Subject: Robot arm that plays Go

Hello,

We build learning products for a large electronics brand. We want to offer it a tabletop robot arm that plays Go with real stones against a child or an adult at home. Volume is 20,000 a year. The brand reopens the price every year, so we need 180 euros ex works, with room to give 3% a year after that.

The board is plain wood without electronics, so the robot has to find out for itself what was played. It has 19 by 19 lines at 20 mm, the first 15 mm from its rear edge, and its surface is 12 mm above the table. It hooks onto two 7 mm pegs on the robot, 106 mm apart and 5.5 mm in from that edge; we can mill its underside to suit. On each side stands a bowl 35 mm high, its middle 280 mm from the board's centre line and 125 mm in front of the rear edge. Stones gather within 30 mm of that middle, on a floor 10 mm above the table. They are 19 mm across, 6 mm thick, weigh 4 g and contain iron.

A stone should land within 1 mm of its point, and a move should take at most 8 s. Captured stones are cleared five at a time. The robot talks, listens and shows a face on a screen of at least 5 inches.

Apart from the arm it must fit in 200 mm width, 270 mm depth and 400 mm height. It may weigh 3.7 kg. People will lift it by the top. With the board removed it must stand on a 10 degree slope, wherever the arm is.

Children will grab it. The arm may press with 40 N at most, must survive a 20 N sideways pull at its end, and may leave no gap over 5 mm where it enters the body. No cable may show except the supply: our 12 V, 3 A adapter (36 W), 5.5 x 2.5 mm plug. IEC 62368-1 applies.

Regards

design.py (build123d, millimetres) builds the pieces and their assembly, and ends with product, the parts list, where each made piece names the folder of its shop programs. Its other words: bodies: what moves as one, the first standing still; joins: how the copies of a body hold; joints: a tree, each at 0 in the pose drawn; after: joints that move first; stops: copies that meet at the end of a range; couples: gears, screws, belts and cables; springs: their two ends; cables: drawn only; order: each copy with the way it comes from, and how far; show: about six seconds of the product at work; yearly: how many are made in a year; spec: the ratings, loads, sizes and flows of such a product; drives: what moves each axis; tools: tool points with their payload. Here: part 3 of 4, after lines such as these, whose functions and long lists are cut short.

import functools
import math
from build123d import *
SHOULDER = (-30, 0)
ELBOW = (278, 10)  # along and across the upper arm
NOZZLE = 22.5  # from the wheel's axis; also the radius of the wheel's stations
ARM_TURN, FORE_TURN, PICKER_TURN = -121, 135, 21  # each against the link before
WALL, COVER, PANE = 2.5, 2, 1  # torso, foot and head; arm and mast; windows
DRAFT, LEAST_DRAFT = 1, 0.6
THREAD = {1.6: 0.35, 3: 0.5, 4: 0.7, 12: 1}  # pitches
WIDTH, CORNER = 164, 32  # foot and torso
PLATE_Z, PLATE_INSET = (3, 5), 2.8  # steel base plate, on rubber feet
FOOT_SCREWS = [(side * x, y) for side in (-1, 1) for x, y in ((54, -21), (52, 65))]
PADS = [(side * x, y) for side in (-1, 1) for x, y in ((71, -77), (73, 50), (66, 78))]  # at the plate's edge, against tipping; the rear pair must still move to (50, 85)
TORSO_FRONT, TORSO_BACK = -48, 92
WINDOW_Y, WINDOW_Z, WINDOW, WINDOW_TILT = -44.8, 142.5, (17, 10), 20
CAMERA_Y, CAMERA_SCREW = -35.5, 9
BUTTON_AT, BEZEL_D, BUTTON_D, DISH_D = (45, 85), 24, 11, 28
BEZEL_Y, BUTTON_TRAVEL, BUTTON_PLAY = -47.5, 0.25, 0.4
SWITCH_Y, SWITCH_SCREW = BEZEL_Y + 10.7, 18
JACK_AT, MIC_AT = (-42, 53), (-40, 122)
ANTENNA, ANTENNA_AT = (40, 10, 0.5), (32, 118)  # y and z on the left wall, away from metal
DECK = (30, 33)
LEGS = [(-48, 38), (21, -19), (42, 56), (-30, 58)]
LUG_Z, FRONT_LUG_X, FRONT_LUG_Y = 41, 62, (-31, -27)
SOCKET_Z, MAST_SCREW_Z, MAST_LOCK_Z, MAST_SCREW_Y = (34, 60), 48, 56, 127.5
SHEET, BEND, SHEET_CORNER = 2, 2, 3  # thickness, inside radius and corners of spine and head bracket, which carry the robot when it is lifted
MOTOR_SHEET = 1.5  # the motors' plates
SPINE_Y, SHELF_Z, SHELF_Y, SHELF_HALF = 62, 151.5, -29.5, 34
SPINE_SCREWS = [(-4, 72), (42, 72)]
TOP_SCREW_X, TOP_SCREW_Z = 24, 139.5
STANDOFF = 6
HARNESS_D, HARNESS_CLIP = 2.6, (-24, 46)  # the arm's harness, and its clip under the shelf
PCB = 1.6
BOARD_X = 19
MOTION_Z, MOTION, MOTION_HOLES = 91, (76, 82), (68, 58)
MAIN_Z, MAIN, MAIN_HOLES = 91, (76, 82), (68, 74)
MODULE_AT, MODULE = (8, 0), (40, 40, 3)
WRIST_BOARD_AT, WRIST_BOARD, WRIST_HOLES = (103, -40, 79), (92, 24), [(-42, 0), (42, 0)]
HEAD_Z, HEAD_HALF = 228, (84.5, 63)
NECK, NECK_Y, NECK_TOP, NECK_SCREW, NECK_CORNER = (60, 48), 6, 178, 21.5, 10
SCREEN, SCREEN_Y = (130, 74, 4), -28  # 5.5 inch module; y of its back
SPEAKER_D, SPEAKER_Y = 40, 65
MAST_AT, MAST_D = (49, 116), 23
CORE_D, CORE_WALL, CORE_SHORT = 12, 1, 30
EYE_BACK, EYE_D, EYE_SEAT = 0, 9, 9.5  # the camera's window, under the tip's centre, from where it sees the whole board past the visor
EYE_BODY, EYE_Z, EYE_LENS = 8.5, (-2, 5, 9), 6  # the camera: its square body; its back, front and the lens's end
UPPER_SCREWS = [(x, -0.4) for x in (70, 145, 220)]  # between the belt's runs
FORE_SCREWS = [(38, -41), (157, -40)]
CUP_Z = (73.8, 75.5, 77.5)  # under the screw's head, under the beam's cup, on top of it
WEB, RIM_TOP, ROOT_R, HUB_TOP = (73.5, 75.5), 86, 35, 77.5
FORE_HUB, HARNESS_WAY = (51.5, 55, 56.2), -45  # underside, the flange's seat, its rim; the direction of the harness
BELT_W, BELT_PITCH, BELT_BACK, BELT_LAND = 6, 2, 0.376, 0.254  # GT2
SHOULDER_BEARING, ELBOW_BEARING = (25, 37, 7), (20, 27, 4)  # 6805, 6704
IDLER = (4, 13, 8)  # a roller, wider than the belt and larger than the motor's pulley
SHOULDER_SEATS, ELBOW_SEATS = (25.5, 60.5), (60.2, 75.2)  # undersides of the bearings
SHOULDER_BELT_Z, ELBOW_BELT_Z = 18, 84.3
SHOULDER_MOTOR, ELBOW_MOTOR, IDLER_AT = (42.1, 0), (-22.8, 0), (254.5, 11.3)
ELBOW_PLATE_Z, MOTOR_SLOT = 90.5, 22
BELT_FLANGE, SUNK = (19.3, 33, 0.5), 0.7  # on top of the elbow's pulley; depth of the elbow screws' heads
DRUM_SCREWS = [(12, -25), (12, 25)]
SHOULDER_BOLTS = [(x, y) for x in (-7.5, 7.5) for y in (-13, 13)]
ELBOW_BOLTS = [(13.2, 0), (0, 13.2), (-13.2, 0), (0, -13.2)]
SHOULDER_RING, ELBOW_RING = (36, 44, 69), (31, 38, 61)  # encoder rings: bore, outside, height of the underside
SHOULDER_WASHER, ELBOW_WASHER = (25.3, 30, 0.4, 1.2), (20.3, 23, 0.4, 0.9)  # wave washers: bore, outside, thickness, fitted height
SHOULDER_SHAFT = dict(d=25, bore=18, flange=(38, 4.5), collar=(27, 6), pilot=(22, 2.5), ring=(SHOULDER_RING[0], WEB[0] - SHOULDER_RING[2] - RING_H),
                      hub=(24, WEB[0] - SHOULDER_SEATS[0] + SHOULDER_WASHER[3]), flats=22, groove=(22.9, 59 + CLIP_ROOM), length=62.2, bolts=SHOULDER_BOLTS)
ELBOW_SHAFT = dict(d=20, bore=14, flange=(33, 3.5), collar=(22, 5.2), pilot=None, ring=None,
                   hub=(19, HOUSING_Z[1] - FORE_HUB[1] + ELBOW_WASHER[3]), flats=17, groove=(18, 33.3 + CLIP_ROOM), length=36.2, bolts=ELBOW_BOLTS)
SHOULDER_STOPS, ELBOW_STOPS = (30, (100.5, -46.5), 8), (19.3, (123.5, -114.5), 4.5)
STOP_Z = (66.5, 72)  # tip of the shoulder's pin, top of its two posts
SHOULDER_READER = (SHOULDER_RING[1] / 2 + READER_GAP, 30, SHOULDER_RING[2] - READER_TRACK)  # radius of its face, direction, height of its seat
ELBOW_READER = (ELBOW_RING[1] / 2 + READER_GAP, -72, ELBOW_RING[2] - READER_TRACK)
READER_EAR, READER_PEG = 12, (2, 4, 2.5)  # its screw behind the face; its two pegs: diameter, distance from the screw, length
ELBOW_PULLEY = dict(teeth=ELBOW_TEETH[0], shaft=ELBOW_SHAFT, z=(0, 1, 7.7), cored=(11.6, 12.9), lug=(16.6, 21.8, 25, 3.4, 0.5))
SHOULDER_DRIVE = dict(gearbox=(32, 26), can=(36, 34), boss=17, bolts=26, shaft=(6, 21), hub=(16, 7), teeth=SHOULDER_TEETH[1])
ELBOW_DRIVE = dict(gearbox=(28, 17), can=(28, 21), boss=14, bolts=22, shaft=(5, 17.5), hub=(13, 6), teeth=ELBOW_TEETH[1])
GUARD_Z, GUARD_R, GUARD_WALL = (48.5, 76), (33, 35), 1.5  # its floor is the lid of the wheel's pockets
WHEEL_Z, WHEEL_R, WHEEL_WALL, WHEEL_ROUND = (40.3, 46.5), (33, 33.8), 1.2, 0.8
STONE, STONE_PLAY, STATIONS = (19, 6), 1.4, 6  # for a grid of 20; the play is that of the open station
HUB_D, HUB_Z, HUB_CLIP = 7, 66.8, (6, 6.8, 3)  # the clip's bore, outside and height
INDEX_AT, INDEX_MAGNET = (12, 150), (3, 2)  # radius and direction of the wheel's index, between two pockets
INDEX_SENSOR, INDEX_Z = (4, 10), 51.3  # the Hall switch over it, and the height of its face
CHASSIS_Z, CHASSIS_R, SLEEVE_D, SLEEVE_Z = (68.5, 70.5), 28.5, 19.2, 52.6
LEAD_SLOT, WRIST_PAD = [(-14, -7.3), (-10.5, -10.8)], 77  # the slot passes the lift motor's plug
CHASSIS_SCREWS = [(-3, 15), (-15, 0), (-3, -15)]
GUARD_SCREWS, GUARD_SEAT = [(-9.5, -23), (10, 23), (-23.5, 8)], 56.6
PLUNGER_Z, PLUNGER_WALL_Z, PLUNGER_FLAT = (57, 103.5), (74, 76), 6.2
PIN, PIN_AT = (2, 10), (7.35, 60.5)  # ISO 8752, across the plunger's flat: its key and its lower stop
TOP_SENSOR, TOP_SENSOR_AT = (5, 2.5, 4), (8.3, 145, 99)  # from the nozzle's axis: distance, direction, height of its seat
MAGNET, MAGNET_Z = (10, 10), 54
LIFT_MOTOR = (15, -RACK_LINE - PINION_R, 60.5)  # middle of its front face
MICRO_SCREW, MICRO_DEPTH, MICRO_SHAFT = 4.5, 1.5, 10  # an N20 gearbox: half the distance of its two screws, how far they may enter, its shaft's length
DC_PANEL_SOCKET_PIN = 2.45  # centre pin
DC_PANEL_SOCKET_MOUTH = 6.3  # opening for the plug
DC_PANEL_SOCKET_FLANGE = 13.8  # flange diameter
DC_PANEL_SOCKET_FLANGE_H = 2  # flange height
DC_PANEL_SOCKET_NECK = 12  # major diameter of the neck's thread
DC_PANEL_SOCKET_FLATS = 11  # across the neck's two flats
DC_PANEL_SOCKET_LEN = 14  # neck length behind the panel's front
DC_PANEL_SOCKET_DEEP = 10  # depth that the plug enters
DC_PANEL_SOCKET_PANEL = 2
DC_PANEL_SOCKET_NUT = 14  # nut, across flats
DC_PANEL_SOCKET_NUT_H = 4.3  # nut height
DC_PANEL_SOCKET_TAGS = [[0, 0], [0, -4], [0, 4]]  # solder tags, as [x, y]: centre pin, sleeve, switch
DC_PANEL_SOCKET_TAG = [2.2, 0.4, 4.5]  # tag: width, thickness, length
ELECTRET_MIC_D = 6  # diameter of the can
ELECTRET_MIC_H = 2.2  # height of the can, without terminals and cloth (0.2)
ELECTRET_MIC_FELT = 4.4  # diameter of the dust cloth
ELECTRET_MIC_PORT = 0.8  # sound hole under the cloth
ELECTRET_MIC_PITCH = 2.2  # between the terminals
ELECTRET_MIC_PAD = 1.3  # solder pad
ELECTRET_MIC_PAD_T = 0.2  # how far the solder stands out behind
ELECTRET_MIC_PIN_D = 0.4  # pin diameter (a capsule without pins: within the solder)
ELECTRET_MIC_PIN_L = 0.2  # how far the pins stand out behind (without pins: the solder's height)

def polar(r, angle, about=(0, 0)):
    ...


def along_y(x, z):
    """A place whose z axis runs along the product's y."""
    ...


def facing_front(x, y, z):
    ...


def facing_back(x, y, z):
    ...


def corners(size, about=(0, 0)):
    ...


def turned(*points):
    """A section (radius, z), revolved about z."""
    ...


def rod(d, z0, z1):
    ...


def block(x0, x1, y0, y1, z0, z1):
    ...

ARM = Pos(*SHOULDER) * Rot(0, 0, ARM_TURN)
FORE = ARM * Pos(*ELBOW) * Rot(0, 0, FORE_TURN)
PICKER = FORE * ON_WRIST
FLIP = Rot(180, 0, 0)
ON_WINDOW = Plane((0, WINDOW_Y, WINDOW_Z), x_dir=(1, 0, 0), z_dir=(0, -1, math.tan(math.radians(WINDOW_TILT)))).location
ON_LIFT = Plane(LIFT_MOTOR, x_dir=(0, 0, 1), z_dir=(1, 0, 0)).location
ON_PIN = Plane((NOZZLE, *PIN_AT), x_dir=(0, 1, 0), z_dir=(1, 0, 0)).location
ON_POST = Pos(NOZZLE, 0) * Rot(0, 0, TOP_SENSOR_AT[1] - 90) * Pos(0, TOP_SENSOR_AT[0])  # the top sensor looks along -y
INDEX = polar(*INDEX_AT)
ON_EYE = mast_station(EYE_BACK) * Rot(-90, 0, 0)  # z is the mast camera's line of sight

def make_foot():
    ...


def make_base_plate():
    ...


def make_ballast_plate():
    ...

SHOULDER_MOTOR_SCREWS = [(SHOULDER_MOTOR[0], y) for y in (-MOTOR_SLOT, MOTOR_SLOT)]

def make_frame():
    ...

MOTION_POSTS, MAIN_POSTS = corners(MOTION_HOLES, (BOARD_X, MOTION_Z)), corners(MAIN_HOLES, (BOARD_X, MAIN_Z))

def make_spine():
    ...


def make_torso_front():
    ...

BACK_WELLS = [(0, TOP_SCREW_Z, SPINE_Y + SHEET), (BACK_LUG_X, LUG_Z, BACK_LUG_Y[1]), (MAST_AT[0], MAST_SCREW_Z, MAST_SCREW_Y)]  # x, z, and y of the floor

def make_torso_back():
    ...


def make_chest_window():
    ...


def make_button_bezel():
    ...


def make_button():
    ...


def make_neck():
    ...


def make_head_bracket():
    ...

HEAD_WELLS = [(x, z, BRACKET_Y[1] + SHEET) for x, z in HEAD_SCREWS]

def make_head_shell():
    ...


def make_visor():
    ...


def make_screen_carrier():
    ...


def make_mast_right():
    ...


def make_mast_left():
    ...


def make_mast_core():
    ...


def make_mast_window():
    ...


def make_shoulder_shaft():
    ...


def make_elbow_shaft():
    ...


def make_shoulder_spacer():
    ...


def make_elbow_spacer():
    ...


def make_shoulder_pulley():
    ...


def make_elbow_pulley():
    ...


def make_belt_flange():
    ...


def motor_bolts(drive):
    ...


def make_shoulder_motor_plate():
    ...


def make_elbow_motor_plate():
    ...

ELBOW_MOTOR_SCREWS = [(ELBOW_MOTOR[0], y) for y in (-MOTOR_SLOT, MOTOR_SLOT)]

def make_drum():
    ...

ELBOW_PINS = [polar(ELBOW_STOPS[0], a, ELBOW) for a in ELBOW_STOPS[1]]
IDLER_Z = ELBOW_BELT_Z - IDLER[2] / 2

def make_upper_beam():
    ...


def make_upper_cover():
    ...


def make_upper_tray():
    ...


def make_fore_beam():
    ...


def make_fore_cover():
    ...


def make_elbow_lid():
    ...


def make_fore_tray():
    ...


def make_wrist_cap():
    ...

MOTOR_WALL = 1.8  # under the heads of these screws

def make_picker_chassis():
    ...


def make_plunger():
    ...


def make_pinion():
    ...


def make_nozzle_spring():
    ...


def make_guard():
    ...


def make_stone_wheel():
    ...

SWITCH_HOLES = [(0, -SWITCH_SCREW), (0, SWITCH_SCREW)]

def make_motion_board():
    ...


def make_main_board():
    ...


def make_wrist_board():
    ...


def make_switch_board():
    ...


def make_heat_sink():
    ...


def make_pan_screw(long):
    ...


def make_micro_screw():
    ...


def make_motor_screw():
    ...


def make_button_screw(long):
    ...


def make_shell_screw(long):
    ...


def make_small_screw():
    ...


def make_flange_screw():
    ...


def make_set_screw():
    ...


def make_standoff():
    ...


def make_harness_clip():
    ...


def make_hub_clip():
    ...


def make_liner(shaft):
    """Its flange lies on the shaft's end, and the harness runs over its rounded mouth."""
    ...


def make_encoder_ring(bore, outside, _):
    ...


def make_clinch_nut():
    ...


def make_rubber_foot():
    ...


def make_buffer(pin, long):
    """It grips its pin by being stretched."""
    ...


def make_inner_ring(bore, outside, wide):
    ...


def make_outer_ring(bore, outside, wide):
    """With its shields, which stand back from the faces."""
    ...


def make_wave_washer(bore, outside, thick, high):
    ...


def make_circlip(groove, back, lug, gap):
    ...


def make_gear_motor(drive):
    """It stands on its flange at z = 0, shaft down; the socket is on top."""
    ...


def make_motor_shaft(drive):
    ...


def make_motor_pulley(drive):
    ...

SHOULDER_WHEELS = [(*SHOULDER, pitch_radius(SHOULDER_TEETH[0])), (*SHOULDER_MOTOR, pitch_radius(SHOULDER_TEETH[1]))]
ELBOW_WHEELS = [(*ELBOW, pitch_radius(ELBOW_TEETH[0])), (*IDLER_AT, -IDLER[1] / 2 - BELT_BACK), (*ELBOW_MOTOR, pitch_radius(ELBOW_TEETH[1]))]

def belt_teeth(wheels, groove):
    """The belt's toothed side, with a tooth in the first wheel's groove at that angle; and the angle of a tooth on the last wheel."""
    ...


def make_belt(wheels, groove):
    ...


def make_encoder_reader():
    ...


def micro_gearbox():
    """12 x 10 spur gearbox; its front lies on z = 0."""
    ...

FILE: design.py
def make_lift_motor():
    with BuildPart() as motor:
        add([micro_gearbox(), rod(12, -24, -9) & block(-6, 6, -5, 5, -24, -9), rod(5, -29, -24), block(-6, 6, -5, 5, -27, -26), rod(7.6, -32, -29)])
    return motor.part


def make_wheel_motor():
    with BuildPart() as motor:
        add([micro_gearbox(), rod(15, -19, -9), block(-3, 3, -2, 2, -20.5, -19)])
    return motor.part


def make_micro_shaft():
    with BuildPart() as shaft:
        add(rod(3, -4, MICRO_SHAFT))
        add(block(-2, 2, 1, 2, 1, MICRO_SHAFT), mode=Mode.SUBTRACT)
    return shaft.part


def make_electromagnet():
    d, high = MAGNET
    with BuildPart() as magnet:
        add(rod(d, 0, high))
        add(rod(3, high - 5, high), mode=Mode.SUBTRACT)
    return magnet.part


def make_optical_sensor():
    wide, thick, high = TOP_SENSOR
    return block(-wide / 2, wide / 2, 0, thick, 0, high)


def make_index_sensor():
    return rod(INDEX_SENSOR[0], 0, INDEX_SENSOR[1])


def make_index_magnet():
    return rod(INDEX_MAGNET[0], 0, INDEX_MAGNET[1])


def make_spring_pin():
    (d, long), wall = PIN, 0.4
    with BuildPart() as pin:
        Cylinder(d / 2, long)
        chamfer(pin.edges().filter_by(GeomType.CIRCLE), 0.45, wall / 2)
        Cylinder(d / 2 - wall, long, mode=Mode.SUBTRACT)
        with Locations((d / 2, 0)):  # its slot faces away from the plunger
            Box(d, 0.24, long, mode=Mode.SUBTRACT)
    return pin.part


def make_antenna():
    long, wide, thick = ANTENNA
    return block(-wide / 2, wide / 2, -long / 2, long / 2, 0, thick)


def make_stone():
    r, h = STONE[0] / 2, STONE[1] / 2
    with BuildPart() as stone:
        with BuildSketch(Plane.XZ):
            with BuildLine():
                ThreePointArc((0, -h), (0.6 * r, -0.67 * h), (r, 0))
                ThreePointArc((r, 0), (0.6 * r, 0.67 * h), (0, h))
                Line((0, h), (0, -h))
            make_face()
        revolve(axis=Axis.Z)
    return stone.part


def make_screen():
    with BuildPart() as screen:
        Box(*SCREEN, align=(Align.CENTER, Align.CENTER, Align.MIN))
        with Locations((0, 0, SCREEN[2])):
            Box(121.8, 68.5, 0.2, mode=Mode.SUBTRACT)  # active area
    return screen.part


def make_speaker():
    r = SPEAKER_D / 2
    return turned((0, 3), (6, 4), (r - 2, 0), (r, 0), (r, 2), (r - 2, 2.5), (11, 9), (11, 16), (0, 16))


def make_chest_camera():
    with BuildPart() as camera:
        add([block(-12, 12, -5, 5, -1.2, 0), block(-4.25, 4.25, -4.25, 4.25, 0, 3), rod(6, 3, 5.5)])
        with Locations((-CAMERA_SCREW, 0), (CAMERA_SCREW, 0)):
            add(rod(2.4, -1.2, 0), mode=Mode.SUBTRACT)
    return camera.part


def make_mast_camera():
    half, (back, front, end) = EYE_BODY / 2, EYE_Z
    with BuildPart() as camera:
        add([block(-half, half, -half, half, back, front), rod(EYE_LENS, front, end)])
    return camera.part


def make_computer_module():
    w, h, high = MODULE
    with BuildPart() as module:
        add([block(-w / 2, w / 2, -h / 2, h / 2, 0, 1.2), block(2 - w / 2, w / 2 - 2, 2 - h / 2, h / 2 - 2, 1.2, high)])
    return module.part


def make_switch_body():
    with BuildPart() as body:
        add([block(-3, 3, -3, 3, 0, 3.5), *[block(-4.5, 4.5, y - 0.35, y + 0.35, 0, 0.3) for y in (-2.25, 2.25)]])
        add(rod(3.6, 2.7 - BUTTON_TRAVEL, 3.5), mode=Mode.SUBTRACT)
    return body.part


def make_switch_plunger():
    return rod(3.5, 2.7, 5)


def make_electret_mic_can():
    with BuildPart() as can:
        Cylinder(ELECTRET_MIC_D / 2, ELECTRET_MIC_H, align=(Align.CENTER, Align.CENTER, Align.MIN))
        fillet(can.edges().group_by(Axis.Z)[-1], 0.25)
        fillet(can.edges().group_by(Axis.Z)[0], 0.15)  # the edge is rolled over the board
        Cylinder(ELECTRET_MIC_D / 2 - 0.6, 0.2, align=(Align.CENTER, Align.CENTER, Align.MIN), mode=Mode.SUBTRACT)
        with Locations((0, 0, 0.2)):
            Cylinder(ELECTRET_MIC_D / 2 - 0.2, ELECTRET_MIC_H - 0.4, align=(Align.CENTER, Align.CENTER, Align.MIN), mode=Mode.SUBTRACT)
        with Locations((0, 0, ELECTRET_MIC_H)):
            Cylinder(ELECTRET_MIC_PORT / 2, 1, mode=Mode.SUBTRACT)
    return can.part


def make_electret_mic_cloth():
    with BuildPart() as cloth:
        with Locations((0, 0, ELECTRET_MIC_H)):
            Cylinder(ELECTRET_MIC_FELT / 2, 0.2, align=(Align.CENTER, Align.CENTER, Align.MIN))
    return cloth.part


def make_electret_mic_board():
    with BuildPart() as board:
        with Locations((0, 0, 0.2)):
            Cylinder(ELECTRET_MIC_D / 2 - 0.2, 0.4, align=(Align.CENTER, Align.CENTER, Align.MIN))
    return board.part


def make_electret_mic_terminals():
    with BuildPart() as terminals:
        with Locations((-ELECTRET_MIC_PITCH / 2, 0, 0.2), (ELECTRET_MIC_PITCH / 2, 0, 0.2)):
            Cylinder(ELECTRET_MIC_PAD / 2, ELECTRET_MIC_PAD_T + 0.2, align=(Align.CENTER, Align.CENTER, Align.MAX))
            Cylinder(ELECTRET_MIC_PIN_D / 2, ELECTRET_MIC_PIN_L + 0.2, align=(Align.CENTER, Align.CENTER, Align.MAX))
        with Locations((ELECTRET_MIC_PITCH / 2, 0, 0.2)):  # the track that joins ground to the can
            Box(ELECTRET_MIC_D / 2 - 0.6 - ELECTRET_MIC_PITCH / 2, ELECTRET_MIC_PAD / 2, 0.05, align=(Align.MIN, Align.CENTER, Align.MAX))
    return terminals.part


def make_dc_panel_socket_body():
    with BuildPart() as body:
        Cylinder(DC_PANEL_SOCKET_NECK / 2, DC_PANEL_SOCKET_LEN, align=(Align.CENTER, Align.CENTER, Align.MAX))
        Box(DC_PANEL_SOCKET_NECK, DC_PANEL_SOCKET_FLATS, 2 * DC_PANEL_SOCKET_LEN, mode=Mode.INTERSECT)  # two flats keep it from turning
        Cylinder(DC_PANEL_SOCKET_FLANGE / 2, DC_PANEL_SOCKET_FLANGE_H, align=(Align.CENTER, Align.CENTER, Align.MIN))
        chamfer(body.edges().group_by(Axis.Z)[-1], 0.5)
        with Locations((0, 0, DC_PANEL_SOCKET_FLANGE_H)):
            Cylinder(DC_PANEL_SOCKET_MOUTH / 2, DC_PANEL_SOCKET_DEEP, align=(Align.CENTER, Align.CENTER, Align.MAX), mode=Mode.SUBTRACT)
    return body.part


def make_dc_panel_socket_metal():
    wide, thick, long = DC_PANEL_SOCKET_TAG
    with BuildPart() as metal:
        with Locations((0, 0, DC_PANEL_SOCKET_FLANGE_H - DC_PANEL_SOCKET_DEEP)):
            Cylinder(DC_PANEL_SOCKET_PIN / 2, DC_PANEL_SOCKET_DEEP - 1, align=(Align.CENTER, Align.CENTER, Align.MIN))
        fillet(metal.edges().group_by(Axis.Z)[-1], 0.3 * DC_PANEL_SOCKET_PIN)
        for x, y in DC_PANEL_SOCKET_TAGS:
            with Locations((x, y, -DC_PANEL_SOCKET_LEN - long / 2)):
                Box(wide, thick, long)
            with Locations(Location((x, y, -DC_PANEL_SOCKET_LEN - 0.65 * long), (90, 0, 0))):
                Cylinder(0.28 * wide, 2, mode=Mode.SUBTRACT)  # wire eye
    return metal.part


def make_dc_panel_socket_nut():
    with BuildPart() as nut:
        with BuildSketch(Plane.XY.offset(-DC_PANEL_SOCKET_PANEL)):
            RegularPolygon(DC_PANEL_SOCKET_NUT / 2, 6, major_radius=False, rotation=30)
            Circle(DC_PANEL_SOCKET_NECK / 2 + 0.02, mode=Mode.SUBTRACT)
        extrude(amount=-DC_PANEL_SOCKET_NUT_H)
    return nut.part


# ======== Places of the pieces
def at(place, z, turn=0):
    return Pos(*place, z) * Rot(0, 0, turn)


def from_behind(x, y, z):
    """For a screw that is driven toward the front."""
    return along_y(x, z) * Pos(0, 0, y)


def reader_place(about, radius, way, z):
    return at(polar(radius, way, about), z, way)

def set_screw_places(drive):
    """One bears on the shaft's flat, the other on its round."""
    return [Rot(0, 0, a) * Pos(drive["shaft"][0] / 2 - flat + 4, 0, drive["hub"][1] / 2) * Rot(0, 90, 0) for a, flat in ((0, 0.5), (90, 0))]


AXIS = (0, 0)
ELBOW_LUG = -90  # direction of the pulley's stop lug, on the forearm
SHOULDER_GROOVE, ELBOW_GROOVE = ARM_TURN, FORE_TURN + ELBOW_LUG
SHOULDER_TOOTH, ELBOW_TOOTH = belt_teeth(SHOULDER_WHEELS, SHOULDER_GROOVE)[1], belt_teeth(ELBOW_WHEELS, ELBOW_GROOVE)[1]
ON_SHOULDER_SHAFT, ON_ELBOW_SHAFT = ARM * at(AXIS, WEB[0]) * FLIP, FORE * at(AXIS, FORE_HUB[1], ELBOW_LUG)
SHOULDER_HUB, ELBOW_HUB = SHOULDER_SHAFT["hub"][1], ELBOW_SHAFT["hub"][1]  # the pulleys, along their shafts
ON_SHOULDER_MOTOR, ON_ELBOW_MOTOR = at(SHOULDER_MOTOR, DECK[1] + MOTOR_SHEET), ARM * at(ELBOW_MOTOR, ELBOW_PLATE_Z + MOTOR_SHEET)
ON_SHOULDER_PINION = at(SHOULDER_MOTOR, SHOULDER_BELT_Z + SHOULDER_DRIVE["hub"][1] + 4.5, SHOULDER_TOOTH) * FLIP
ON_ELBOW_PINION = ARM * at(ELBOW_MOTOR, ELBOW_BELT_Z - ELBOW_DRIVE["hub"][1] - 4.5, ELBOW_TOOTH)
ON_SHOULDER_READER, ON_ELBOW_READER = reader_place(SHOULDER, *SHOULDER_READER), FORE * reader_place(AXIS, *ELBOW_READER)
ON_NOZZLE, ON_STEPPER = PICKER * Pos(NOZZLE, 0), PICKER * at(AXIS, CHASSIS_Z[1]) * Rot(0, 180, 0)
ON_PINION = PICKER * ON_LIFT * Pos(0, 0, NOZZLE - LIFT_MOTOR[0])
ON_CLIP = at(HARNESS_CLIP, SHELF_Z) * FLIP
ON_ANTENNA = at((WALL - WIDTH / 2, 0), ANTENNA_AT[1], -LEAST_DRAFT) * Pos(0, ANTENNA_AT[0]) * Rot(0, 90, 0)
ON_MOTION, ON_MAIN = facing_front(BOARD_X, SPINE_Y + SHEET - STANDOFF, MOTION_Z), facing_back(BOARD_X, SPINE_Y + STANDOFF, MAIN_Z)
ON_WRIST_BOARD, ON_SWITCH = FORE * Pos(*WRIST_BOARD_AT), facing_front(BUTTON_AT[0], SWITCH_Y + PCB, BUTTON_AT[1])
ON_MAST, ON_BEZEL, ON_JACK = Pos(*MAST_AT), along_y(*BUTTON_AT) * Pos(0, 0, BEZEL_Y), along_y(*JACK_AT) * Pos(0, 0, TORSO_BACK)
ON_MIC = along_y(*MIC_AT) * at(AXIS, TORSO_BACK - WALL - ELECTRET_MIC_H - 0.2, 90)  # its cloth lies on the wall

if __name__ == "__main__":
    m3 = {long: make_pan_screw(long) for long in (6, 8, 16, 25, 30)}
    short_screw, long_screw, small_screw = make_shell_screw(9.5), make_shell_screw(13), make_small_screw()
    motor_screw, micro_screw, set_screw = make_motor_screw(), make_micro_screw(), make_set_screw()
    buffer, reader, micro_shaft, standoff, clinch_nut = make_buffer(ELBOW_STOPS[2], 3.8), make_encoder_reader(), make_micro_shaft(), make_standoff(), make_clinch_nut()
    rubber_foot, leg_screw, flange_screw = make_rubber_foot(), make_button_screw(10), make_flange_screw()
    shoulder_inner, shoulder_outer = make_inner_ring(*SHOULDER_BEARING), make_outer_ring(*SHOULDER_BEARING)
    elbow_inner, elbow_outer = make_inner_ring(*ELBOW_BEARING), make_outer_ring(*ELBOW_BEARING)
    assembly = Compound(children=[
        Pos() * make_foot(),  # Foot-1
        Pos() * make_base_plate(),  # Base plate-1
        Pos() * make_ballast_plate(),  # Ballast plate-1
        *[at(p, PLATE_Z[0]) * rubber_foot for p in PADS],  # Rubber foot
        *[at(p, PLATE_Z[0]) * FLIP * short_screw for p in FOOT_SCREWS],  # Foot screw
        Pos() * make_frame(),  # Frame-1
        *[at(p, PLATE_Z[0]) * FLIP * leg_screw for p in LEGS],  # Leg screw
        *[at(SHOULDER, z) * shoulder_outer for z in SHOULDER_SEATS],  # Shoulder bearing outer ring
        *[at(SHOULDER, z) * shoulder_inner for z in SHOULDER_SEATS],  # Shoulder bearing inner ring
        at(SHOULDER, SHOULDER_SEATS[0] + SHOULDER_BEARING[2]) * make_shoulder_spacer(),  # Shoulder spacer-1
        ON_SHOULDER_SHAFT * make_shoulder_shaft(),  # Shoulder shaft-1
        at(SHOULDER, SHOULDER_RING[2]) * make_encoder_ring(*SHOULDER_RING),  # Shoulder encoder ring-1
        ON_SHOULDER_SHAFT * at(AXIS, SHOULDER_HUB) * make_shoulder_pulley(),  # Shoulder pulley-1
        ON_SHOULDER_SHAFT * at(AXIS, SHOULDER_HUB - SHOULDER_WASHER[3]) * make_wave_washer(*SHOULDER_WASHER),  # Shoulder wave washer-1
        ON_SHOULDER_SHAFT * at(AXIS, SHOULDER_SHAFT["groove"][1]) * make_circlip(SHOULDER_SHAFT["groove"][0], 3, 4.4, 4.2),  # Shoulder circlip-1
        at(SHOULDER_MOTOR, DECK[1]) * make_shoulder_motor_plate(),  # Shoulder motor plate-1
        ON_SHOULDER_MOTOR * make_gear_motor(SHOULDER_DRIVE),  # Shoulder motor-1
        ON_SHOULDER_MOTOR * Rot(0, 0, SHOULDER_TOOTH) * make_motor_shaft(SHOULDER_DRIVE),  # Shoulder motor shaft-1
        *[ON_SHOULDER_MOTOR * at(p, -MOTOR_SHEET) * FLIP * motor_screw for p in motor_bolts(SHOULDER_DRIVE)],  # Shoulder motor screw
        *[at(p, DECK[1] + MOTOR_SHEET) * m3[6] for p in SHOULDER_MOTOR_SCREWS],  # Shoulder plate screw
        ON_SHOULDER_PINION * make_motor_pulley(SHOULDER_DRIVE),  # Shoulder motor pulley-1
        *[ON_SHOULDER_PINION * place * set_screw for place in set_screw_places(SHOULDER_DRIVE)],  # Shoulder set screw
        at(AXIS, SHOULDER_BELT_Z - BELT_W / 2) * make_belt(SHOULDER_WHEELS, SHOULDER_GROOVE),  # Shoulder belt-1
        ON_SHOULDER_READER * reader,  # Encoder reader-1
        ON_SHOULDER_READER * Pos(READER_EAR, 0, 2) * m3[6],  # Reader screw-1
        ARM * make_upper_beam(),  # Upper beam-1
        ARM * at((SHOULDER_STOPS[0], 0), STOP_Z[0]) * make_buffer(SHOULDER_STOPS[2], WEB[0] - STOP_Z[0]),  # Shoulder buffer-1
        *[ARM * at(p, HUB_TOP) * m3[8] for p in SHOULDER_BOLTS],  # Shoulder screw
        ARM * make_upper_tray(),  # Upper arm tray-1
        ARM * make_upper_cover(),  # Upper arm cover-1
        *[ARM * at(p, CUP_Z[0]) * FLIP * long_screw for p in UPPER_SCREWS],  # Upper arm screw
        ARM * make_drum(),  # Drum-1
        *[ARM * at(p, RIM_TOP + 2) * m3[8] for p in DRUM_SCREWS],  # Drum screw
        ARM * at(ELBOW_MOTOR, ELBOW_PLATE_Z) * make_elbow_motor_plate(),  # Elbow motor plate-1
        ON_ELBOW_MOTOR * make_gear_motor(ELBOW_DRIVE),  # Elbow motor-1
        ON_ELBOW_MOTOR * Rot(0, 0, ELBOW_TOOTH) * make_motor_shaft(ELBOW_DRIVE),  # Elbow motor shaft-1
        *[ON_ELBOW_MOTOR * at(p, -MOTOR_SHEET) * FLIP * motor_screw for p in motor_bolts(ELBOW_DRIVE)],  # Elbow motor screw
        *[ARM * at(p, ELBOW_PLATE_Z + MOTOR_SHEET) * m3[6] for p in ELBOW_MOTOR_SCREWS],  # Elbow plate screw
        ON_ELBOW_PINION * make_motor_pulley(ELBOW_DRIVE),  # Elbow motor pulley-1
        *[ON_ELBOW_PINION * place * set_screw for place in set_screw_places(ELBOW_DRIVE)],  # Elbow set screw
        ARM * at(AXIS, ELBOW_BELT_Z - BELT_W / 2) * make_belt(ELBOW_WHEELS, ELBOW_GROOVE),  # Elbow belt-1
        ARM * at(IDLER_AT, IDLER_Z) * make_inner_ring(*IDLER),  # Idler inner ring-1
        ARM * at(IDLER_AT, IDLER_Z) * make_outer_ring(*IDLER),  # Idler outer ring-1
        ARM * at(IDLER_AT, IDLER_Z + IDLER[2]) * make_button_screw(14),  # Idler screw-1
        *[ARM * at(ELBOW, z) * elbow_outer for z in ELBOW_SEATS],  # Elbow bearing outer ring
        *[ARM * at(ELBOW, z) * elbow_inner for z in ELBOW_SEATS],  # Elbow bearing inner ring
        ARM * at(ELBOW, ELBOW_SEATS[0] + ELBOW_BEARING[2]) * make_elbow_spacer(),  # Elbow spacer-1
        *[ARM * at(p, WEB[1]) * buffer for p in ELBOW_PINS],  # Elbow buffer
        ARM * at(ELBOW, ELBOW_RING[2]) * make_encoder_ring(*ELBOW_RING),  # Elbow encoder ring-1
        ON_ELBOW_SHAFT * make_elbow_shaft(),  # Elbow shaft-1
        ON_ELBOW_SHAFT * make_liner(ELBOW_SHAFT),  # Elbow liner-1
        ON_ELBOW_SHAFT * at(AXIS, ELBOW_HUB) * make_elbow_pulley(),  # Elbow pulley-1
        ON_ELBOW_SHAFT * at(AXIS, ELBOW_HUB + ELBOW_PULLEY["z"][2]) * make_belt_flange(),  # Belt flange-1
        ON_ELBOW_SHAFT * at(AXIS, ELBOW_HUB - ELBOW_WASHER[3]) * make_wave_washer(*ELBOW_WASHER),  # Elbow wave washer-1
        ON_ELBOW_SHAFT * at(AXIS, ELBOW_SHAFT["groove"][1]) * make_circlip(ELBOW_SHAFT["groove"][0], 2.5, 3.9, 3.6),  # Elbow circlip-1
        FORE * make_fore_beam(),  # Forearm beam-1
        *[FORE * at(p, FORE_HUB[0] + SUNK) * FLIP * flange_screw for p in ELBOW_BOLTS],  # Elbow screw
        ON_ELBOW_READER * reader,  # Encoder reader-2
        ON_ELBOW_READER * Pos(READER_EAR, 0, 2) * m3[6],  # Reader screw-2
        ON_WRIST_BOARD * make_wrist_board(),  # Wrist board-1
        *[ON_WRIST_BOARD * at(p, PCB) * m3[6] for p in WRIST_HOLES],  # Wrist board screw
        FORE * make_fore_tray(),  # Forearm tray-1
        FORE * make_elbow_lid(),  # Elbow lid-1
        FORE * make_fore_cover(),  # Forearm cover-1
        *[FORE * at(p, CUP_Z[0]) * FLIP * long_screw for p in FORE_SCREWS],  # Forearm screw
        FORE * make_wrist_cap(),  # Wrist cap-1
        PICKER * make_picker_chassis(),  # Picker chassis-1
        *[PICKER * at(p, WRIST_PAD) * short_screw for p in CHASSIS_SCREWS],  # Chassis screw
        ON_STEPPER * make_wheel_motor(),  # Wheel motor-1
        ON_STEPPER * micro_shaft,  # Wheel motor shaft-1
        *[ON_STEPPER * Pos(x, 0, MOTOR_WALL) * micro_screw for x in (-MICRO_SCREW, MICRO_SCREW)],  # Wheel motor screw
        PICKER * ON_LIFT * make_lift_motor(),  # Lift motor-1
        PICKER * ON_LIFT * micro_shaft,  # Lift motor shaft-1
        *[PICKER * ON_LIFT * Pos(x, 0, MOTOR_WALL) * micro_screw for x in (-MICRO_SCREW, MICRO_SCREW)],  # Lift motor screw
        ON_PINION * make_pinion(),  # Pinion-1
        ON_NOZZLE * make_plunger(),  # Plunger-1
        ON_NOZZLE * at(AXIS, MAGNET_Z) * make_electromagnet(),  # Electromagnet-1
        ON_NOZZLE * at(AXIS, MAGNET_Z + MAGNET[1]) * make_nozzle_spring(),  # Nozzle spring-1
        ON_NOZZLE * at(AXIS, PLUNGER_WALL_Z[1]) * m3[16],  # Magnet stem-1
        ON_NOZZLE * at(AXIS, MAGNET_Z - STONE[1] / 2) * make_stone(),  # Go stone-1
        PICKER * ON_PIN * make_spring_pin(),  # Plunger pin-1
        PICKER * ON_POST * at(AXIS, TOP_SENSOR_AT[2]) * make_optical_sensor(),  # Optical sensor-1
        PICKER * at(INDEX, INDEX_Z) * make_index_sensor(),  # Index sensor-1
        PICKER * make_guard(),  # Guard-1
        *[PICKER * at(p, GUARD_SEAT - GUARD_WALL) * FLIP * small_screw for p in GUARD_SCREWS],  # Guard screw
        PICKER * make_stone_wheel(),  # Stone wheel-1
        PICKER * at(AXIS, HUB_Z - HUB_CLIP[2]) * make_hub_clip(),  # Hub clip-1
        PICKER * at(INDEX, WHEEL_Z[1] - INDEX_MAGNET[1]) * make_index_magnet(),  # Index magnet-1
        Pos() * make_spine(),  # Spine-1
        ON_CLIP * make_harness_clip(),  # Harness clip-1
        *[at(p, DECK[1] + SHEET) * m3[6] for p in SPINE_SCREWS],  # Spine screw
        *[facing_front(x, SPINE_Y + SHEET, z) * standoff for x, z in MOTION_POSTS],  # Front standoff
        *[facing_back(x, SPINE_Y, z) * standoff for x, z in MAIN_POSTS],  # Back standoff
        *[at((x, NECK_Y), SHELF_Z) * FLIP * clinch_nut for x in (-NECK_SCREW, NECK_SCREW)],  # Neck nut
        facing_front(0, SPINE_Y, TOP_SCREW_Z) * clinch_nut,  # Back nut-1
        ON_MOTION * make_motion_board(),  # Motion board-1
        *[ON_MOTION * at(p, PCB) * m3[6] for p in corners(MOTION_HOLES)],  # Motion board screw
        ON_MAIN * make_main_board(),  # Main board-1
        *[ON_MAIN * at(p, PCB) * m3[6] for p in corners(MAIN_HOLES)],  # Main board screw
        ON_MAIN * at(MODULE_AT, PCB) * make_computer_module(),  # Computer module-1
        ON_MAIN * at(MODULE_AT, PCB + MODULE[2]) * make_heat_sink(),  # Heat sink-1
        Pos() * make_torso_front(),  # Torso front-1
        *[from_behind(x, FRONT_LUG_Y[1], LUG_Z) * long_screw for x in (-FRONT_LUG_X, FRONT_LUG_X)],  # Lower front screw
        *[from_behind(x, SHELF_Y + SHEET, TOP_SCREW_Z) * long_screw for x in (-TOP_SCREW_X, TOP_SCREW_X)],  # Upper front screw
        ON_WINDOW * make_chest_window(),  # Chest window-1
        facing_front(0, CAMERA_Y, WINDOW_Z) * make_chest_camera(),  # Chest camera-1
        *[from_behind(x, CAMERA_Y + 1.2, WINDOW_Z) * small_screw for x in (-CAMERA_SCREW, CAMERA_SCREW)],  # Camera screw
        ON_BEZEL * make_button_bezel(),  # Button bezel-1
        ON_BEZEL * make_button(),  # Power button-1
        ON_SWITCH * make_switch_board(),  # Switch board-1
        ON_SWITCH * at(AXIS, PCB) * make_switch_body(),  # Tact switch-1
        ON_SWITCH * at(AXIS, PCB) * make_switch_plunger(),  # Tact switch plunger-1
        *[ON_SWITCH * at(p, 0) * FLIP * small_screw for p in SWITCH_HOLES],  # Switch board screw
        Pos() * make_torso_back(),  # Torso back-1
        *[from_behind(x, y + COVER, z) * m3[6] for x, z, y in BACK_WELLS[:2]],  # Back screw
        ON_JACK * make_dc_panel_socket_body(),  # Power socket-1
        ON_JACK * make_dc_panel_socket_metal(),  # Socket contacts-1
        ON_JACK * at(AXIS, DC_PANEL_SOCKET_PANEL - WALL) * make_dc_panel_socket_nut(),  # Socket nut-1
        ON_ANTENNA * make_antenna(),  # Antenna-1
        ON_MIC * make_electret_mic_can(),  # Microphone-1
        ON_MIC * make_electret_mic_cloth(),  # Microphone cloth-1
        ON_MIC * make_electret_mic_board(),  # Microphone back-1
        ON_MIC * make_electret_mic_terminals(),  # Microphone terminals-1
        Pos() * make_neck(),  # Neck-1
        Pos() * make_head_bracket(),  # Head bracket-1
        *[at((x, NECK_Y), NECK_TOP + SHEET) * m3[30] for x in (-NECK_SCREW, NECK_SCREW)],  # Neck screw
        Pos() * make_head_shell(),  # Head shell-1
        facing_front(0, SPEAKER_Y, HEAD_Z) * make_speaker(),  # Loudspeaker-1
        Pos() * make_screen_carrier(),  # Screen carrier-1
        *[from_behind(x, y + COVER, z) * long_screw for x, z, y in HEAD_WELLS],  # Head screw
        facing_front(0, SCREEN_Y, HEAD_Z) * make_screen(),  # Screen-1
        Pos() * make_visor(),  # Visor-1
        ON_MAST * make_mast_core(),  # Mast core-1
        ON_MAST * make_mast_right(),  # Mast right half-1
        ON_MAST * make_mast_left(),  # Mast left half-1
        ON_MAST * ON_EYE * make_mast_camera(),  # Mast camera-1
        ON_MAST * ON_EYE * at(AXIS, EYE_SEAT) * make_mast_window(),  # Mast window-1
        from_behind(MAST_AT[0], MAST_SCREW_Y + COVER, MAST_SCREW_Z) * m3[25],  # Mast screw-1
        from_behind(MAST_AT[0], MAST_AT[1] + CORE_D / 2 + 4, MAST_LOCK_Z) * set_screw,  # Mast set screw-1
    ])


# ======== The product
def spot(place, x=0, y=0, z=0):
    return [round(v, 3) for v in (place * Pos(x, y, z)).position]


def way(place, x=0, y=0, z=0):
    return [round(v, 4) for v in ((place * Pos(x, y, z)).position - place.position).normalized()]


def copies(name, count=1):
    return [f"{name}-{k + 1}" for k in range(count)]


def one(*names):
    return [f"{name}-1" for name in names]


def made(name, material, finish, **more):
    return {name: {"folder": name.lower().replace(" ", "_"), "material": material, "finish": finish, **more}}


def unit(name, material, finish, grams, **more):
    return {"bought": name, "material": material, "finish": finish, "grams": grams, **more}


def thread(d, start, end, male=False):
    return {"male": male, "d": d, "pitch": THREAD[d], "from": list(start), "to": list(end)}


def motor_threads(drive):
    return [thread(3, (*p, 0), (*p, 5)) for p in motor_bolts(drive)]


def pulley_threads(drive):
    (d, hub), bore = drive["hub"], drive["shaft"][0]
    return [thread(3, (*polar(d / 2, a), hub / 2), (*polar(bore / 2, a), hub / 2)) for a in (0, 90)]


def put(names, comes=None, travel=30, **more):
    return {"put": [names] if isinstance(names, str) else names, **({"from": comes, "travel": travel} if comes else {}), **more}


def group(name, *steps):
    return {"group": name, "steps": list(steps)}


def hinge(name, on, moves, place, **more):
    return {"name": name, "type": "hinge", "on": on, "moves": moves, "at": spot(place), "axis": UP, **more}


UP, DOWN, FRONT, BACK, LEFT, RIGHT = [0, 0, 1], [0, 0, -1], [0, -1, 0], [0, 1, 0], [-1, 0, 0], [1, 0, 0]
WHITE, BLACK = "white plastic", "black plastic"
MICRO_THREADS = [thread(1.6, (x, 0, 0), (x, 0, -MICRO_DEPTH)) for x in (-MICRO_SCREW, MICRO_SCREW)]
SHOULDER_UNIT = "brushless planetary gear motor 36 mm, 12 V 5 W, 27:1, 100 rpm, 0.25 N m, Hall sensors"
ELBOW_UNIT = "brushless planetary gear motor 28 mm, 12 V 2.5 W, 27:1, 100 rpm, 0.12 N m, Hall sensors"
LIFT_UNIT = "micro metal gear motor N20, 12 V, 200 rpm, 0.015 N m, encoder"
WHEEL_UNIT = "micro geared stepper motor 15 mm, 12 V 1.5 W, 50:1, 0.05 N m"
SOCKET_UNIT, MIC_UNIT = "DC barrel socket, panel 5.5 x 2.5, M12, 24 V 5 A", "electret microphone capsule 6 x 2.2, solder pads, -42 dB"
ELBOW_BEARING_UNIT, SWITCH_UNIT = "ball bearing 6704-ZZ, 20 x 27 x 4", "tact switch 6 x 6 x 5, 12 V 50 mA"
IDLER_UNIT = "smooth idler roller on ball bearings, 4 x 13 x 8"
# The set screws, the magnet's stem and the machine screws of motors, idler and flanges go in with thread-locker.
SCREWS = {
    "TAPPING 2.2x6.5": ["Guard screw", "Camera screw", "Switch board screw"],
    "TAPPING 2.9x9.5": ["Foot screw", "Chassis screw"],
    "TAPPING 2.9x13": ["Upper arm screw", "Forearm screw", "Lower front screw", "Upper front screw", "Head screw"],
    "ISO7045 M1.6x3": ["Wheel motor screw", "Lift motor screw"],
    "ISO7045 M3x6": ["Shoulder plate screw", "Elbow plate screw", "Reader screw", "Wrist board screw", "Spine screw", "Motion board screw", "Main board screw", "Back screw"],
    "ISO7045 M3x8": ["Shoulder screw", "Drum screw"],
    "ISO7045 M3x16": ["Magnet stem"],
    "ISO7045 M3x25": ["Mast screw"],
    "ISO7045 M3x30": ["Neck screw"],
    "ISO7380 M3x5": ["Shoulder motor screw", "Elbow motor screw"],
    "ISO7380 M4x10": ["Leg screw"],
    "ISO7380 M4x14": ["Idler screw"],
    "ISO10642 M3x6": ["Elbow screw"],
    "ISO4026 M3x4": ["Shoulder set screw", "Elbow set screw", "Mast set screw"],
    "CLINCH M3": ["Neck nut", "Back nut"],
    "STANDOFF M3x6": ["Front standoff", "Back standoff"],
}
PIECES = {
    **made("Foot", "ABS", WHITE),
    **made("Base plate", "galvanised steel DX51D", "zinc steel"),
    **made("Ballast plate", "galvanised steel DX51D", "zinc steel"),
    **made("Frame", "aluminium A380", "aluminium"),
    **made("Spine", "galvanised steel S250GD", "zinc steel"),
    **made("Torso front", "ABS", WHITE),
    **made("Torso back", "ABS", WHITE),
    **made("Chest window", "PC", BLACK),  # smoked: the camera sees through it
    **made("Button bezel", "ABS", BLACK),
    **made("Power button", "PC", "#5a1418 plastic"),  # translucent: its two lamps shine through
    **made("Neck", "ABS", BLACK),
    **made("Head bracket", "galvanised steel S250GD", "zinc steel"),
    **made("Head shell", "ABS", WHITE),
    **made("Visor", "PC", BLACK),  # smoked: the lit screen shows through
    **made("Screen carrier", "ABS", BLACK),
    **made("Mast core", "mild steel S235", "zinc steel"),
    **made("Mast right half", "ABS", WHITE),
    **made("Mast left half", "ABS", WHITE),
    **made("Mast window", "PC", "clear"),
    **made("Shoulder shaft", "free-cutting steel 11SMnPb30", "blackened steel"),
    **made("Elbow shaft", "free-cutting steel 11SMnPb30", "blackened steel"),
    **made("Shoulder spacer", "aluminium 6061-T6", "aluminium"),
    **made("Elbow spacer", "aluminium 6061-T6", "aluminium"),
    **made("Shoulder pulley", "acetal (POM)", WHITE),
    **made("Elbow pulley", "acetal (POM)", WHITE),
    **made("Belt flange", "stainless steel 304", "stainless steel"),
    **made("Shoulder motor plate", "galvanised steel DX51D", "zinc steel"),
    **made("Elbow motor plate", "galvanised steel DX51D", "zinc steel"),
    **made("Drum", "ABS", BLACK),
    **made("Upper beam", "aluminium A380", "aluminium"),
    **made("Upper arm cover", "ABS", WHITE),
    **made("Upper arm tray", "ABS", WHITE),
    **made("Forearm beam", "aluminium A380", "aluminium"),
    **made("Forearm cover", "ABS", WHITE),
    **made("Forearm tray", "ABS", WHITE),
    **made("Elbow lid", "ABS", WHITE),
    **made("Wrist cap", "ABS", WHITE),
    **made("Picker chassis", "PBT-GF30", "light grey plastic"),  # it takes up no water, so the sleeve keeps its size
    **made("Plunger", "acetal (POM)", WHITE),
    **made("Pinion", "acetal (POM)", WHITE),
    **made("Nozzle spring", "stainless steel 304", "stainless steel"),
    **made("Guard", "PC", "purple plastic"),  # opaque: it hides the lift motor's leads
    **made("Stone wheel", "PC", "clear purple"),
    **made("Motion board", "FR4", "green plastic"),
    **made("Main board", "FR4", "green plastic"),
    **made("Wrist board", "FR4", "green plastic"),
    **made("Switch board", "FR4", "green plastic"),
    **made("Heat sink", "aluminium 6063-T6", "black anodised aluminium"),
    **{name: {"bought": size} for size, names in SCREWS.items() for name in names},
    "Rubber foot": {"bought": "FOOT 12x3"},
    "Shoulder bearing outer ring": {"bought": "BEARING 6805"},
    "Shoulder bearing inner ring": {"bought": "BEARING 6805"},
    "Index magnet": {"bought": "MAGNET 3x2"},
    "Idler outer ring": unit(IDLER_UNIT, "bearing steel 100Cr6", "steel", 3.6),
    "Idler inner ring": unit(IDLER_UNIT, "bearing steel 100Cr6", "steel", 1.4),
    "Elbow bearing outer ring": unit(ELBOW_BEARING_UNIT, "bearing steel 100Cr6", "steel", 3.7),
    "Elbow bearing inner ring": unit(ELBOW_BEARING_UNIT, "bearing steel 100Cr6", "steel", 2.2),
    "Shoulder wave washer": unit("wave spring washer 25.3 x 30 x 0.4, 60 N", "spring steel", "blackened steel", 0.6, flexible=True),
    "Elbow wave washer": unit("wave spring washer 20.3 x 23 x 0.4, 40 N", "spring steel", "blackened steel", 0.3, flexible=True),
    "Shoulder circlip": unit("shaft circlip DIN 471 24 x 1.2", "spring steel", "blackened steel", 1.8, flexible=True),
    "Elbow circlip": unit("shaft circlip DIN 471 19 x 1.2", "spring steel", "blackened steel", 1.2, flexible=True),
    "Plunger pin": unit("slotted spring pin ISO 8752 2 x 10, heavy duty, 2.82 kN", "spring steel", "oiled spring steel", 0.146, flexible=True),
    "Harness clip": unit("self-adhesive cable clip, for 2.5 to 3 mm", "PA6", WHITE, 0.2),
    "Hub clip": unit("spring clip for knob hubs, slit ring 6 x 3, 30 N", "spring steel", "nickel", 0.2, flexible=True),
    "Elbow liner": unit("flanged nylon sleeve 14 x 13, rounded mouth, cut to length", "PA6", WHITE, 0.8),
    "Shoulder buffer": unit("silicone tube, bore 7, wall 1, cut to length", "silicone", "black rubber", 0.2),
    "Elbow buffer": unit("silicone tube, bore 4, wall 1, cut to length", "silicone", "black rubber", 0.1),
    "Shoulder motor": unit(SHOULDER_UNIT, "steel", "steel", 250, threads=motor_threads(SHOULDER_DRIVE)),
    "Shoulder motor shaft": unit(SHOULDER_UNIT, "steel", "steel", 6),
    "Elbow motor": unit(ELBOW_UNIT, "steel", "steel", 105, threads=motor_threads(ELBOW_DRIVE)),
    "Elbow motor shaft": unit(ELBOW_UNIT, "steel", "steel", 4),
    "Shoulder motor pulley": unit("timing pulley GT2, 20 teeth, 6 mm belt, bore 6", "aluminium", "aluminium", 6, threads=pulley_threads(SHOULDER_DRIVE)),
    "Elbow motor pulley": unit("timing pulley GT2, 16 teeth, 6 mm belt, bore 5", "aluminium", "aluminium", 3.5, threads=pulley_threads(ELBOW_DRIVE)),
    "Shoulder belt": unit("timing belt GT2, 6 wide, endless, 240 long", "rubber", "black rubber", 2),
    "Elbow belt": unit("timing belt GT2, 6 wide, endless, 676 long", "rubber", "black rubber", 5.5),
    "Shoulder encoder ring": unit("magnetic encoder ring 44 x 36 x 3, two tracks", "ferrite", "dark grey plastic", 6.5),
    "Elbow encoder ring": unit("magnetic encoder ring 38 x 31 x 3, two tracks", "ferrite", "dark grey plastic", 5),
    "Encoder reader": unit("magnetic absolute encoder reader, 14 bit, 3.3 V 20 mA", "PBT-GF30", BLACK, 2),
    "Lift motor": unit(LIFT_UNIT, "steel", "steel", 10, threads=MICRO_THREADS),
    "Lift motor shaft": unit(LIFT_UNIT, "steel", "steel", 0.7),
    "Wheel motor": unit(WHEEL_UNIT, "steel", "steel", 14, threads=MICRO_THREADS),
    "Wheel motor shaft": unit(WHEEL_UNIT, "steel", "steel", 0.7),
    "Electromagnet": unit("pot holding magnet, electric, 10 x 10, 12 V 1.2 W, 3 N", "magnet iron", "nickel", 5, threads=[thread(3, (0, 0, MAGNET[1]), (0, 0, MAGNET[1] - 5))]),
    "Optical sensor": unit("reflective optical sensor, 3.3 V 10 mA", "PC", BLACK, 0.2),
    "Index sensor": unit("Hall switch, potted probe 4 x 10, 3.3 V 3 mA", "PA6", BLACK, 0.2),
    "Go stone": unit("Go stone 19 x 6, iron-filled plastic", "iron-filled resin", WHITE, 4, prop=True),
    "Computer module": unit("ARM computer module with neural accelerator and Wi-Fi, 3.3 V 4 W", "FR4", "nickel", 12),
    "Antenna": unit("self-adhesive Wi-Fi antenna 40 x 10, 2.4 and 5 GHz, with U.FL lead", "FR4", BLACK, 0.6),
    "Screen": unit("TFT screen 5.5 inch, 1280 x 720, 5 V 1.5 W", "glass", BLACK, 75),
    "Loudspeaker": unit("loudspeaker 40 x 16, 4 ohm, 3 W", "steel", "blackened steel", 32),
    "Microphone": unit(MIC_UNIT, "aluminium", "aluminium", 0.13),
    "Microphone cloth": unit(MIC_UNIT, "polyester cloth", "black", 0.001),
    "Microphone back": unit(MIC_UNIT, "glass epoxy board", "green", 0.07),
    "Microphone terminals": unit(MIC_UNIT, "tinned copper", "tin", 0.004),
    "Chest camera": unit("camera module 2 MP, USB, 5 V 0.5 W", "FR4", BLACK, 2),
    "Mast camera": unit("wide-angle camera module 5 MP, USB, 5 V 0.5 W", "FR4", BLACK, 1.5),
    "Tact switch": unit(SWITCH_UNIT, "PA6", BLACK, 0.2),
    "Tact switch plunger": unit(SWITCH_UNIT, "PA6", BLACK, 0.03),
    "Power socket": unit(SOCKET_UNIT, "pa6, glass-filled", BLACK, 2, threads=[thread(12, (0, 0, -DC_PANEL_SOCKET_LEN), (0, 0, 0), True)]),
    "Socket contacts": unit(SOCKET_UNIT, "brass, nickel-plated", "nickel", 0.55),
    "Socket nut": unit(SOCKET_UNIT, "brass, nickel-plated", "nickel", 2.1, threads=[thread(12, (0, 0, -DC_PANEL_SOCKET_PANEL - DC_PANEL_SOCKET_NUT_H), (0, 0, -DC_PANEL_SOCKET_PANEL))]),
}
BODIES = {
    "frame": one("Frame"),
    "shoulder rotor": one("Shoulder motor shaft", "Shoulder motor pulley") + copies("Shoulder set screw", 2),
    "upper arm": [*one("Upper beam", "Upper arm tray", "Upper arm cover", "Drum", "Shoulder shaft", "Shoulder encoder ring", "Shoulder pulley", "Shoulder wave washer", "Shoulder circlip",
                       "Shoulder buffer", "Elbow motor plate", "Elbow motor", "Elbow belt", "Idler inner ring", "Idler screw", "Elbow spacer", "Elbow encoder ring"),
                  *copies("Shoulder bearing inner ring", 2), *copies("Shoulder screw", 4), *copies("Upper arm screw", 3), *copies("Drum screw", 2),
                  *copies("Elbow motor screw", 4), *copies("Elbow plate screw", 2), *copies("Elbow bearing outer ring", 2), *copies("Elbow buffer", 2)],
    "elbow rotor": one("Elbow motor shaft", "Elbow motor pulley") + copies("Elbow set screw", 2),
    "idler": one("Idler outer ring"),
    "forearm": [*one("Forearm beam", "Forearm tray", "Forearm cover", "Elbow lid", "Wrist cap", "Elbow shaft", "Elbow liner", "Elbow pulley", "Elbow wave washer", "Elbow circlip", "Wrist board", "Picker chassis",
                     "Belt flange", "Wheel motor", "Lift motor", "Guard", "Plunger pin", "Optical sensor", "Index sensor"), "Encoder reader-2", "Reader screw-2",
                *copies("Elbow bearing inner ring", 2), *copies("Elbow screw", 4), *copies("Wrist board screw", 2), *copies("Forearm screw", 2), *copies("Chassis screw", 3),
                *copies("Wheel motor screw", 2), *copies("Lift motor screw", 2), *copies("Guard screw", 3)],
    "lift rotor": one("Lift motor shaft", "Pinion"),
    "plunger": one("Plunger", "Nozzle spring"),
    "nozzle": one("Electromagnet", "Magnet stem", "Go stone"),
    "wheel": one("Wheel motor shaft", "Stone wheel", "Hub clip", "Index magnet"),
    "button": one("Power button", "Tact switch plunger"),
}

JOINS = [
    *[[copy, "Base plate-1", "glue"] for copy in copies("Rubber foot", len(PADS))],
    [*one("Ballast plate", "Base plate"), "glue"],
    # Each joint's lower outer ring is pressed in, and its upper one is bonded with retaining compound. The buffers are stretched on
    ["Shoulder bearing outer ring-1", "Frame-1", "press"], ["Shoulder bearing outer ring-2", "Frame-1", "glue"], ["Elbow bearing outer ring-2", "Upper beam-1", "glue"],
    *[[copy, "Upper beam-1", "press"] for copy in copies("Elbow buffer", 2) + one("Shoulder buffer", "Elbow bearing outer ring")],
    *[[copy, "Spine-1", "press"] for copy in copies("Front standoff", 4) + copies("Back standoff", 4) + copies("Neck nut", 2) + one("Back nut")],
    [*one("Shoulder pulley", "Shoulder shaft"), "press"], [*one("Elbow pulley", "Elbow shaft"), "press"], [*one("Plunger pin", "Picker chassis"), "press"],
    [*one("Optical sensor", "Picker chassis"), "glue"], [*one("Index sensor", "Picker chassis"), "glue"], [*one("Index magnet", "Stone wheel"), "glue"],
    [*one("Elbow liner", "Elbow shaft"), "glue"], [*one("Harness clip", "Spine"), "glue"], [*one("Antenna", "Torso back"), "glue"],
    [*one("Shoulder circlip", "Shoulder shaft"), "snap"], [*one("Elbow circlip", "Elbow shaft"), "snap"],
    [*one("Shoulder encoder ring", "Shoulder shaft"), "glue"], [*one("Elbow encoder ring", "Upper beam"), "glue"],
    [*one("Pinion", "Lift motor shaft"), "press"], [*one("Stone wheel", "Wheel motor shaft"), "press"], [*one("Hub clip", "Stone wheel"), "clamp"],
    [*one("Go stone", "Electromagnet"), "magnet"], [*one("Wrist cap", "Forearm cover"), "glue"], [*one("Elbow lid", "Forearm tray"), "rests"],
    [*one("Computer module", "Main board"), "solder"], [*one("Heat sink", "Computer module"), "glue"], [*one("Tact switch", "Switch board"), "solder"],
    [*one("Chest window", "Torso front"), "glue"], [*one("Button bezel", "Torso front"), "glue"], [*one("Microphone", "Torso back"), "glue"],
    [*one("Loudspeaker", "Head shell"), "glue"], [*one("Screen", "Screen carrier"), "glue"], [*one("Visor", "Screen carrier"), "glue"],
    [*one("Mast right half", "Mast core"), "glue"], [*one("Mast left half", "Mast right half"), "glue"],
    [*one("Mast camera", "Mast right half"), "glue"], [*one("Mast window", "Mast right half"), "glue"],
]


def motor_group(joint):
    return group(f"{joint} drive", put(one(f"{joint} motor", f"{joint} motor shaft")), put(f"{joint} motor plate-1", DOWN), put(copies(f"{joint} motor screw", 4), DOWN))


def bearing_steps(joint):
    rings = [[f"{joint} bearing outer ring-{k}", f"{joint} bearing inner ring-{k}"] for k in (1, 2)]
    return put(rings[0], UP, 50), put(f"{joint} spacer-1", UP, 50), put(rings[1], UP)


def set_screw_steps(joint, place):
    return [put(f"{joint} set screw-{k}", way(place, *polar(1, a)), 10) for k, a in ((1, 0), (2, 90))]


ALONG_PICKER = way(PICKER, x=1)
# The endless belts are looped over their pulleys' free ends where the steps say wound, and tightened by sliding the motors
# All leads are fitted with their plugs on. The harness is plugged to the wrist board and laid in the forearm's slot; the elbow's shaft, bearings
# and pulley go on over its other plug. It is laid in the upper beam and leaves the closed arm at its root, to be plugged to the motion board
# from above. The leads of back shell, head and mast are plugged before these are closed.
ORDER = [
    motor_group("Shoulder"),
    group("shoulder spindle", put("Shoulder shaft-1"), put("Shoulder encoder ring-1", DOWN, 70)),
    group("shoulder", put("Frame-1"), *bearing_steps("Shoulder"), put("@shoulder spindle", UP, 70),
          put("Shoulder wave washer-1", DOWN), put("Shoulder pulley-1", DOWN), put("Shoulder circlip-1", DOWN),
          put("@Shoulder drive", UP, 60), put(copies("Shoulder plate screw", 2), UP, 70), put("Shoulder motor pulley-1", DOWN), *set_screw_steps("Shoulder", ON_SHOULDER_PINION),
          put("Shoulder belt-1", in_place="wound"), put("Encoder reader-1", UP), put("Reader screw-1", UP)),
    group("picker", put("Picker chassis-1"), put(one("Wheel motor", "Wheel motor shaft"), UP), put(copies("Wheel motor screw", 2), DOWN),
          put(one("Lift motor", "Lift motor shaft"), way(PICKER, x=-1), 60), put(copies("Lift motor screw", 2), ALONG_PICKER), put("Optical sensor-1", UP), put("Index sensor-1", UP, 55),
          put("Plunger-1", UP, 50), put("Plunger pin-1", ALONG_PICKER), put("Pinion-1", ALONG_PICKER),
          put("Nozzle spring-1", DOWN), put("Electromagnet-1", DOWN), put("Magnet stem-1", UP, 50)),
    group("wheel", put("Stone wheel-1"), put("Index magnet-1", UP), put("Hub clip-1", UP)),
    group("forearm", put("Forearm beam-1"), put("Wrist board-1", UP), put(copies("Wrist board screw", 2), UP),
          put("Elbow shaft-1", UP), put("Elbow liner-1", UP, 40), put(copies("Elbow screw", 4), DOWN), put("Encoder reader-2", UP), put("Reader screw-2", UP),
          put("Forearm tray-1", DOWN, 50), put("@picker", DOWN, 60), put(copies("Chassis screw", 3), UP),
          put("Elbow lid-1", UP), put("Forearm cover-1", UP, 50), put(copies("Forearm screw", 2), DOWN, 50), put("Wrist cap-1", UP),
          put("Guard-1", DOWN), put(copies("Guard screw", 3), DOWN), put("@wheel", DOWN)),
    motor_group("Elbow"),
    group("elbow gear", put("@Elbow drive"), put("Elbow motor pulley-1", DOWN), *set_screw_steps("Elbow", ON_ELBOW_PINION), put("Elbow belt-1", in_place="wound")),
    group("arm", put("Upper beam-1"), *bearing_steps("Elbow"), put(copies("Elbow buffer", 2), UP), put("Shoulder buffer-1", DOWN), put("Elbow encoder ring-1", DOWN), put("Upper arm tray-1", DOWN),
          put("@forearm", DOWN, 60), put("Elbow wave washer-1", UP), put("Elbow pulley-1", UP), put(one("Idler inner ring", "Idler outer ring"), UP), put("Idler screw-1", UP),
          put("@elbow gear", UP), put(copies("Elbow plate screw", 2), UP, 50), put("Belt flange-1", UP), put("Elbow circlip-1", UP),
          put("Upper arm cover-1", UP), put(copies("Upper arm screw", 3), DOWN)),
    group("spine", put("Spine-1"), put(copies("Front standoff", 4), BACK), put(copies("Back standoff", 4), FRONT), put(copies("Neck nut", 2), DOWN), put("Back nut-1", FRONT), put("Harness clip-1", DOWN),
          put("Motion board-1", FRONT, 100), put(copies("Motion board screw", 4), FRONT)),
    group("computer", put("Main board-1"), put("Computer module-1", BACK), put("Heat sink-1", BACK)),
    group("switch", put("Switch board-1"), put(one("Tact switch", "Tact switch plunger"), FRONT)),
    group("chest", put("Torso front-1"), put("Chest window-1", FRONT), put("Chest camera-1", BACK, 50), put(copies("Camera screw", 2), BACK, 50),
          put("Button bezel-1", FRONT), put("Power button-1", BACK, 60), put("@switch", BACK, 50), put(copies("Switch board screw", 2), BACK, 50)),
    group("back", put("Torso back-1"), put(one("Power socket", "Socket contacts"), BACK), put("Socket nut-1", FRONT, 100), put("Antenna-1", RIGHT, 20),
          put(one("Microphone", "Microphone cloth", "Microphone back", "Microphone terminals"), FRONT, 100)),
    group("head", put("Head shell-1"), put("Loudspeaker-1", FRONT, 60)),
    group("face", put("Screen carrier-1"), put("Screen-1", FRONT), put("Visor-1", FRONT, 80)),
    group("mast", put("Mast right half-1"), put("Mast core-1", LEFT), put("Mast camera-1", LEFT), put("Mast left half-1", LEFT), put("Mast window-1", way(ON_EYE, z=1), 10)),
    put("Base plate-1"), put("Ballast plate-1", UP), put("Foot-1", UP), put(copies("Foot screw", 4), DOWN), put(copies("Rubber foot", len(PADS)), DOWN),
    put("@shoulder", UP), put(copies("Leg screw", 4), DOWN),
    put("@arm", UP, 60), put(copies("Shoulder screw", 4), UP, 70), put("Drum-1", UP, 70), put(copies("Drum screw", 2), UP),
    put("@spine", UP, 110), put(copies("Spine screw", 2), UP), put("@computer", path=[[0, 15, 0], [0, 0, 140]]), put(copies("Main board screw", 4), BACK),
    put("Neck-1", UP), put("Head bracket-1", UP), put(copies("Neck screw", 2), UP, 40),
    put("@chest", path=[[0, -60, 0], [170, 0, 0]]), put(copies("Lower front screw", 2) + copies("Upper front screw", 2), BACK, 15),
    put("@back", BACK, 140), put(copies("Back screw", 2), BACK, 40),
    put("@head", BACK, 60), put("@face", FRONT, 110), put(copies("Head screw", 4), BACK, 40),
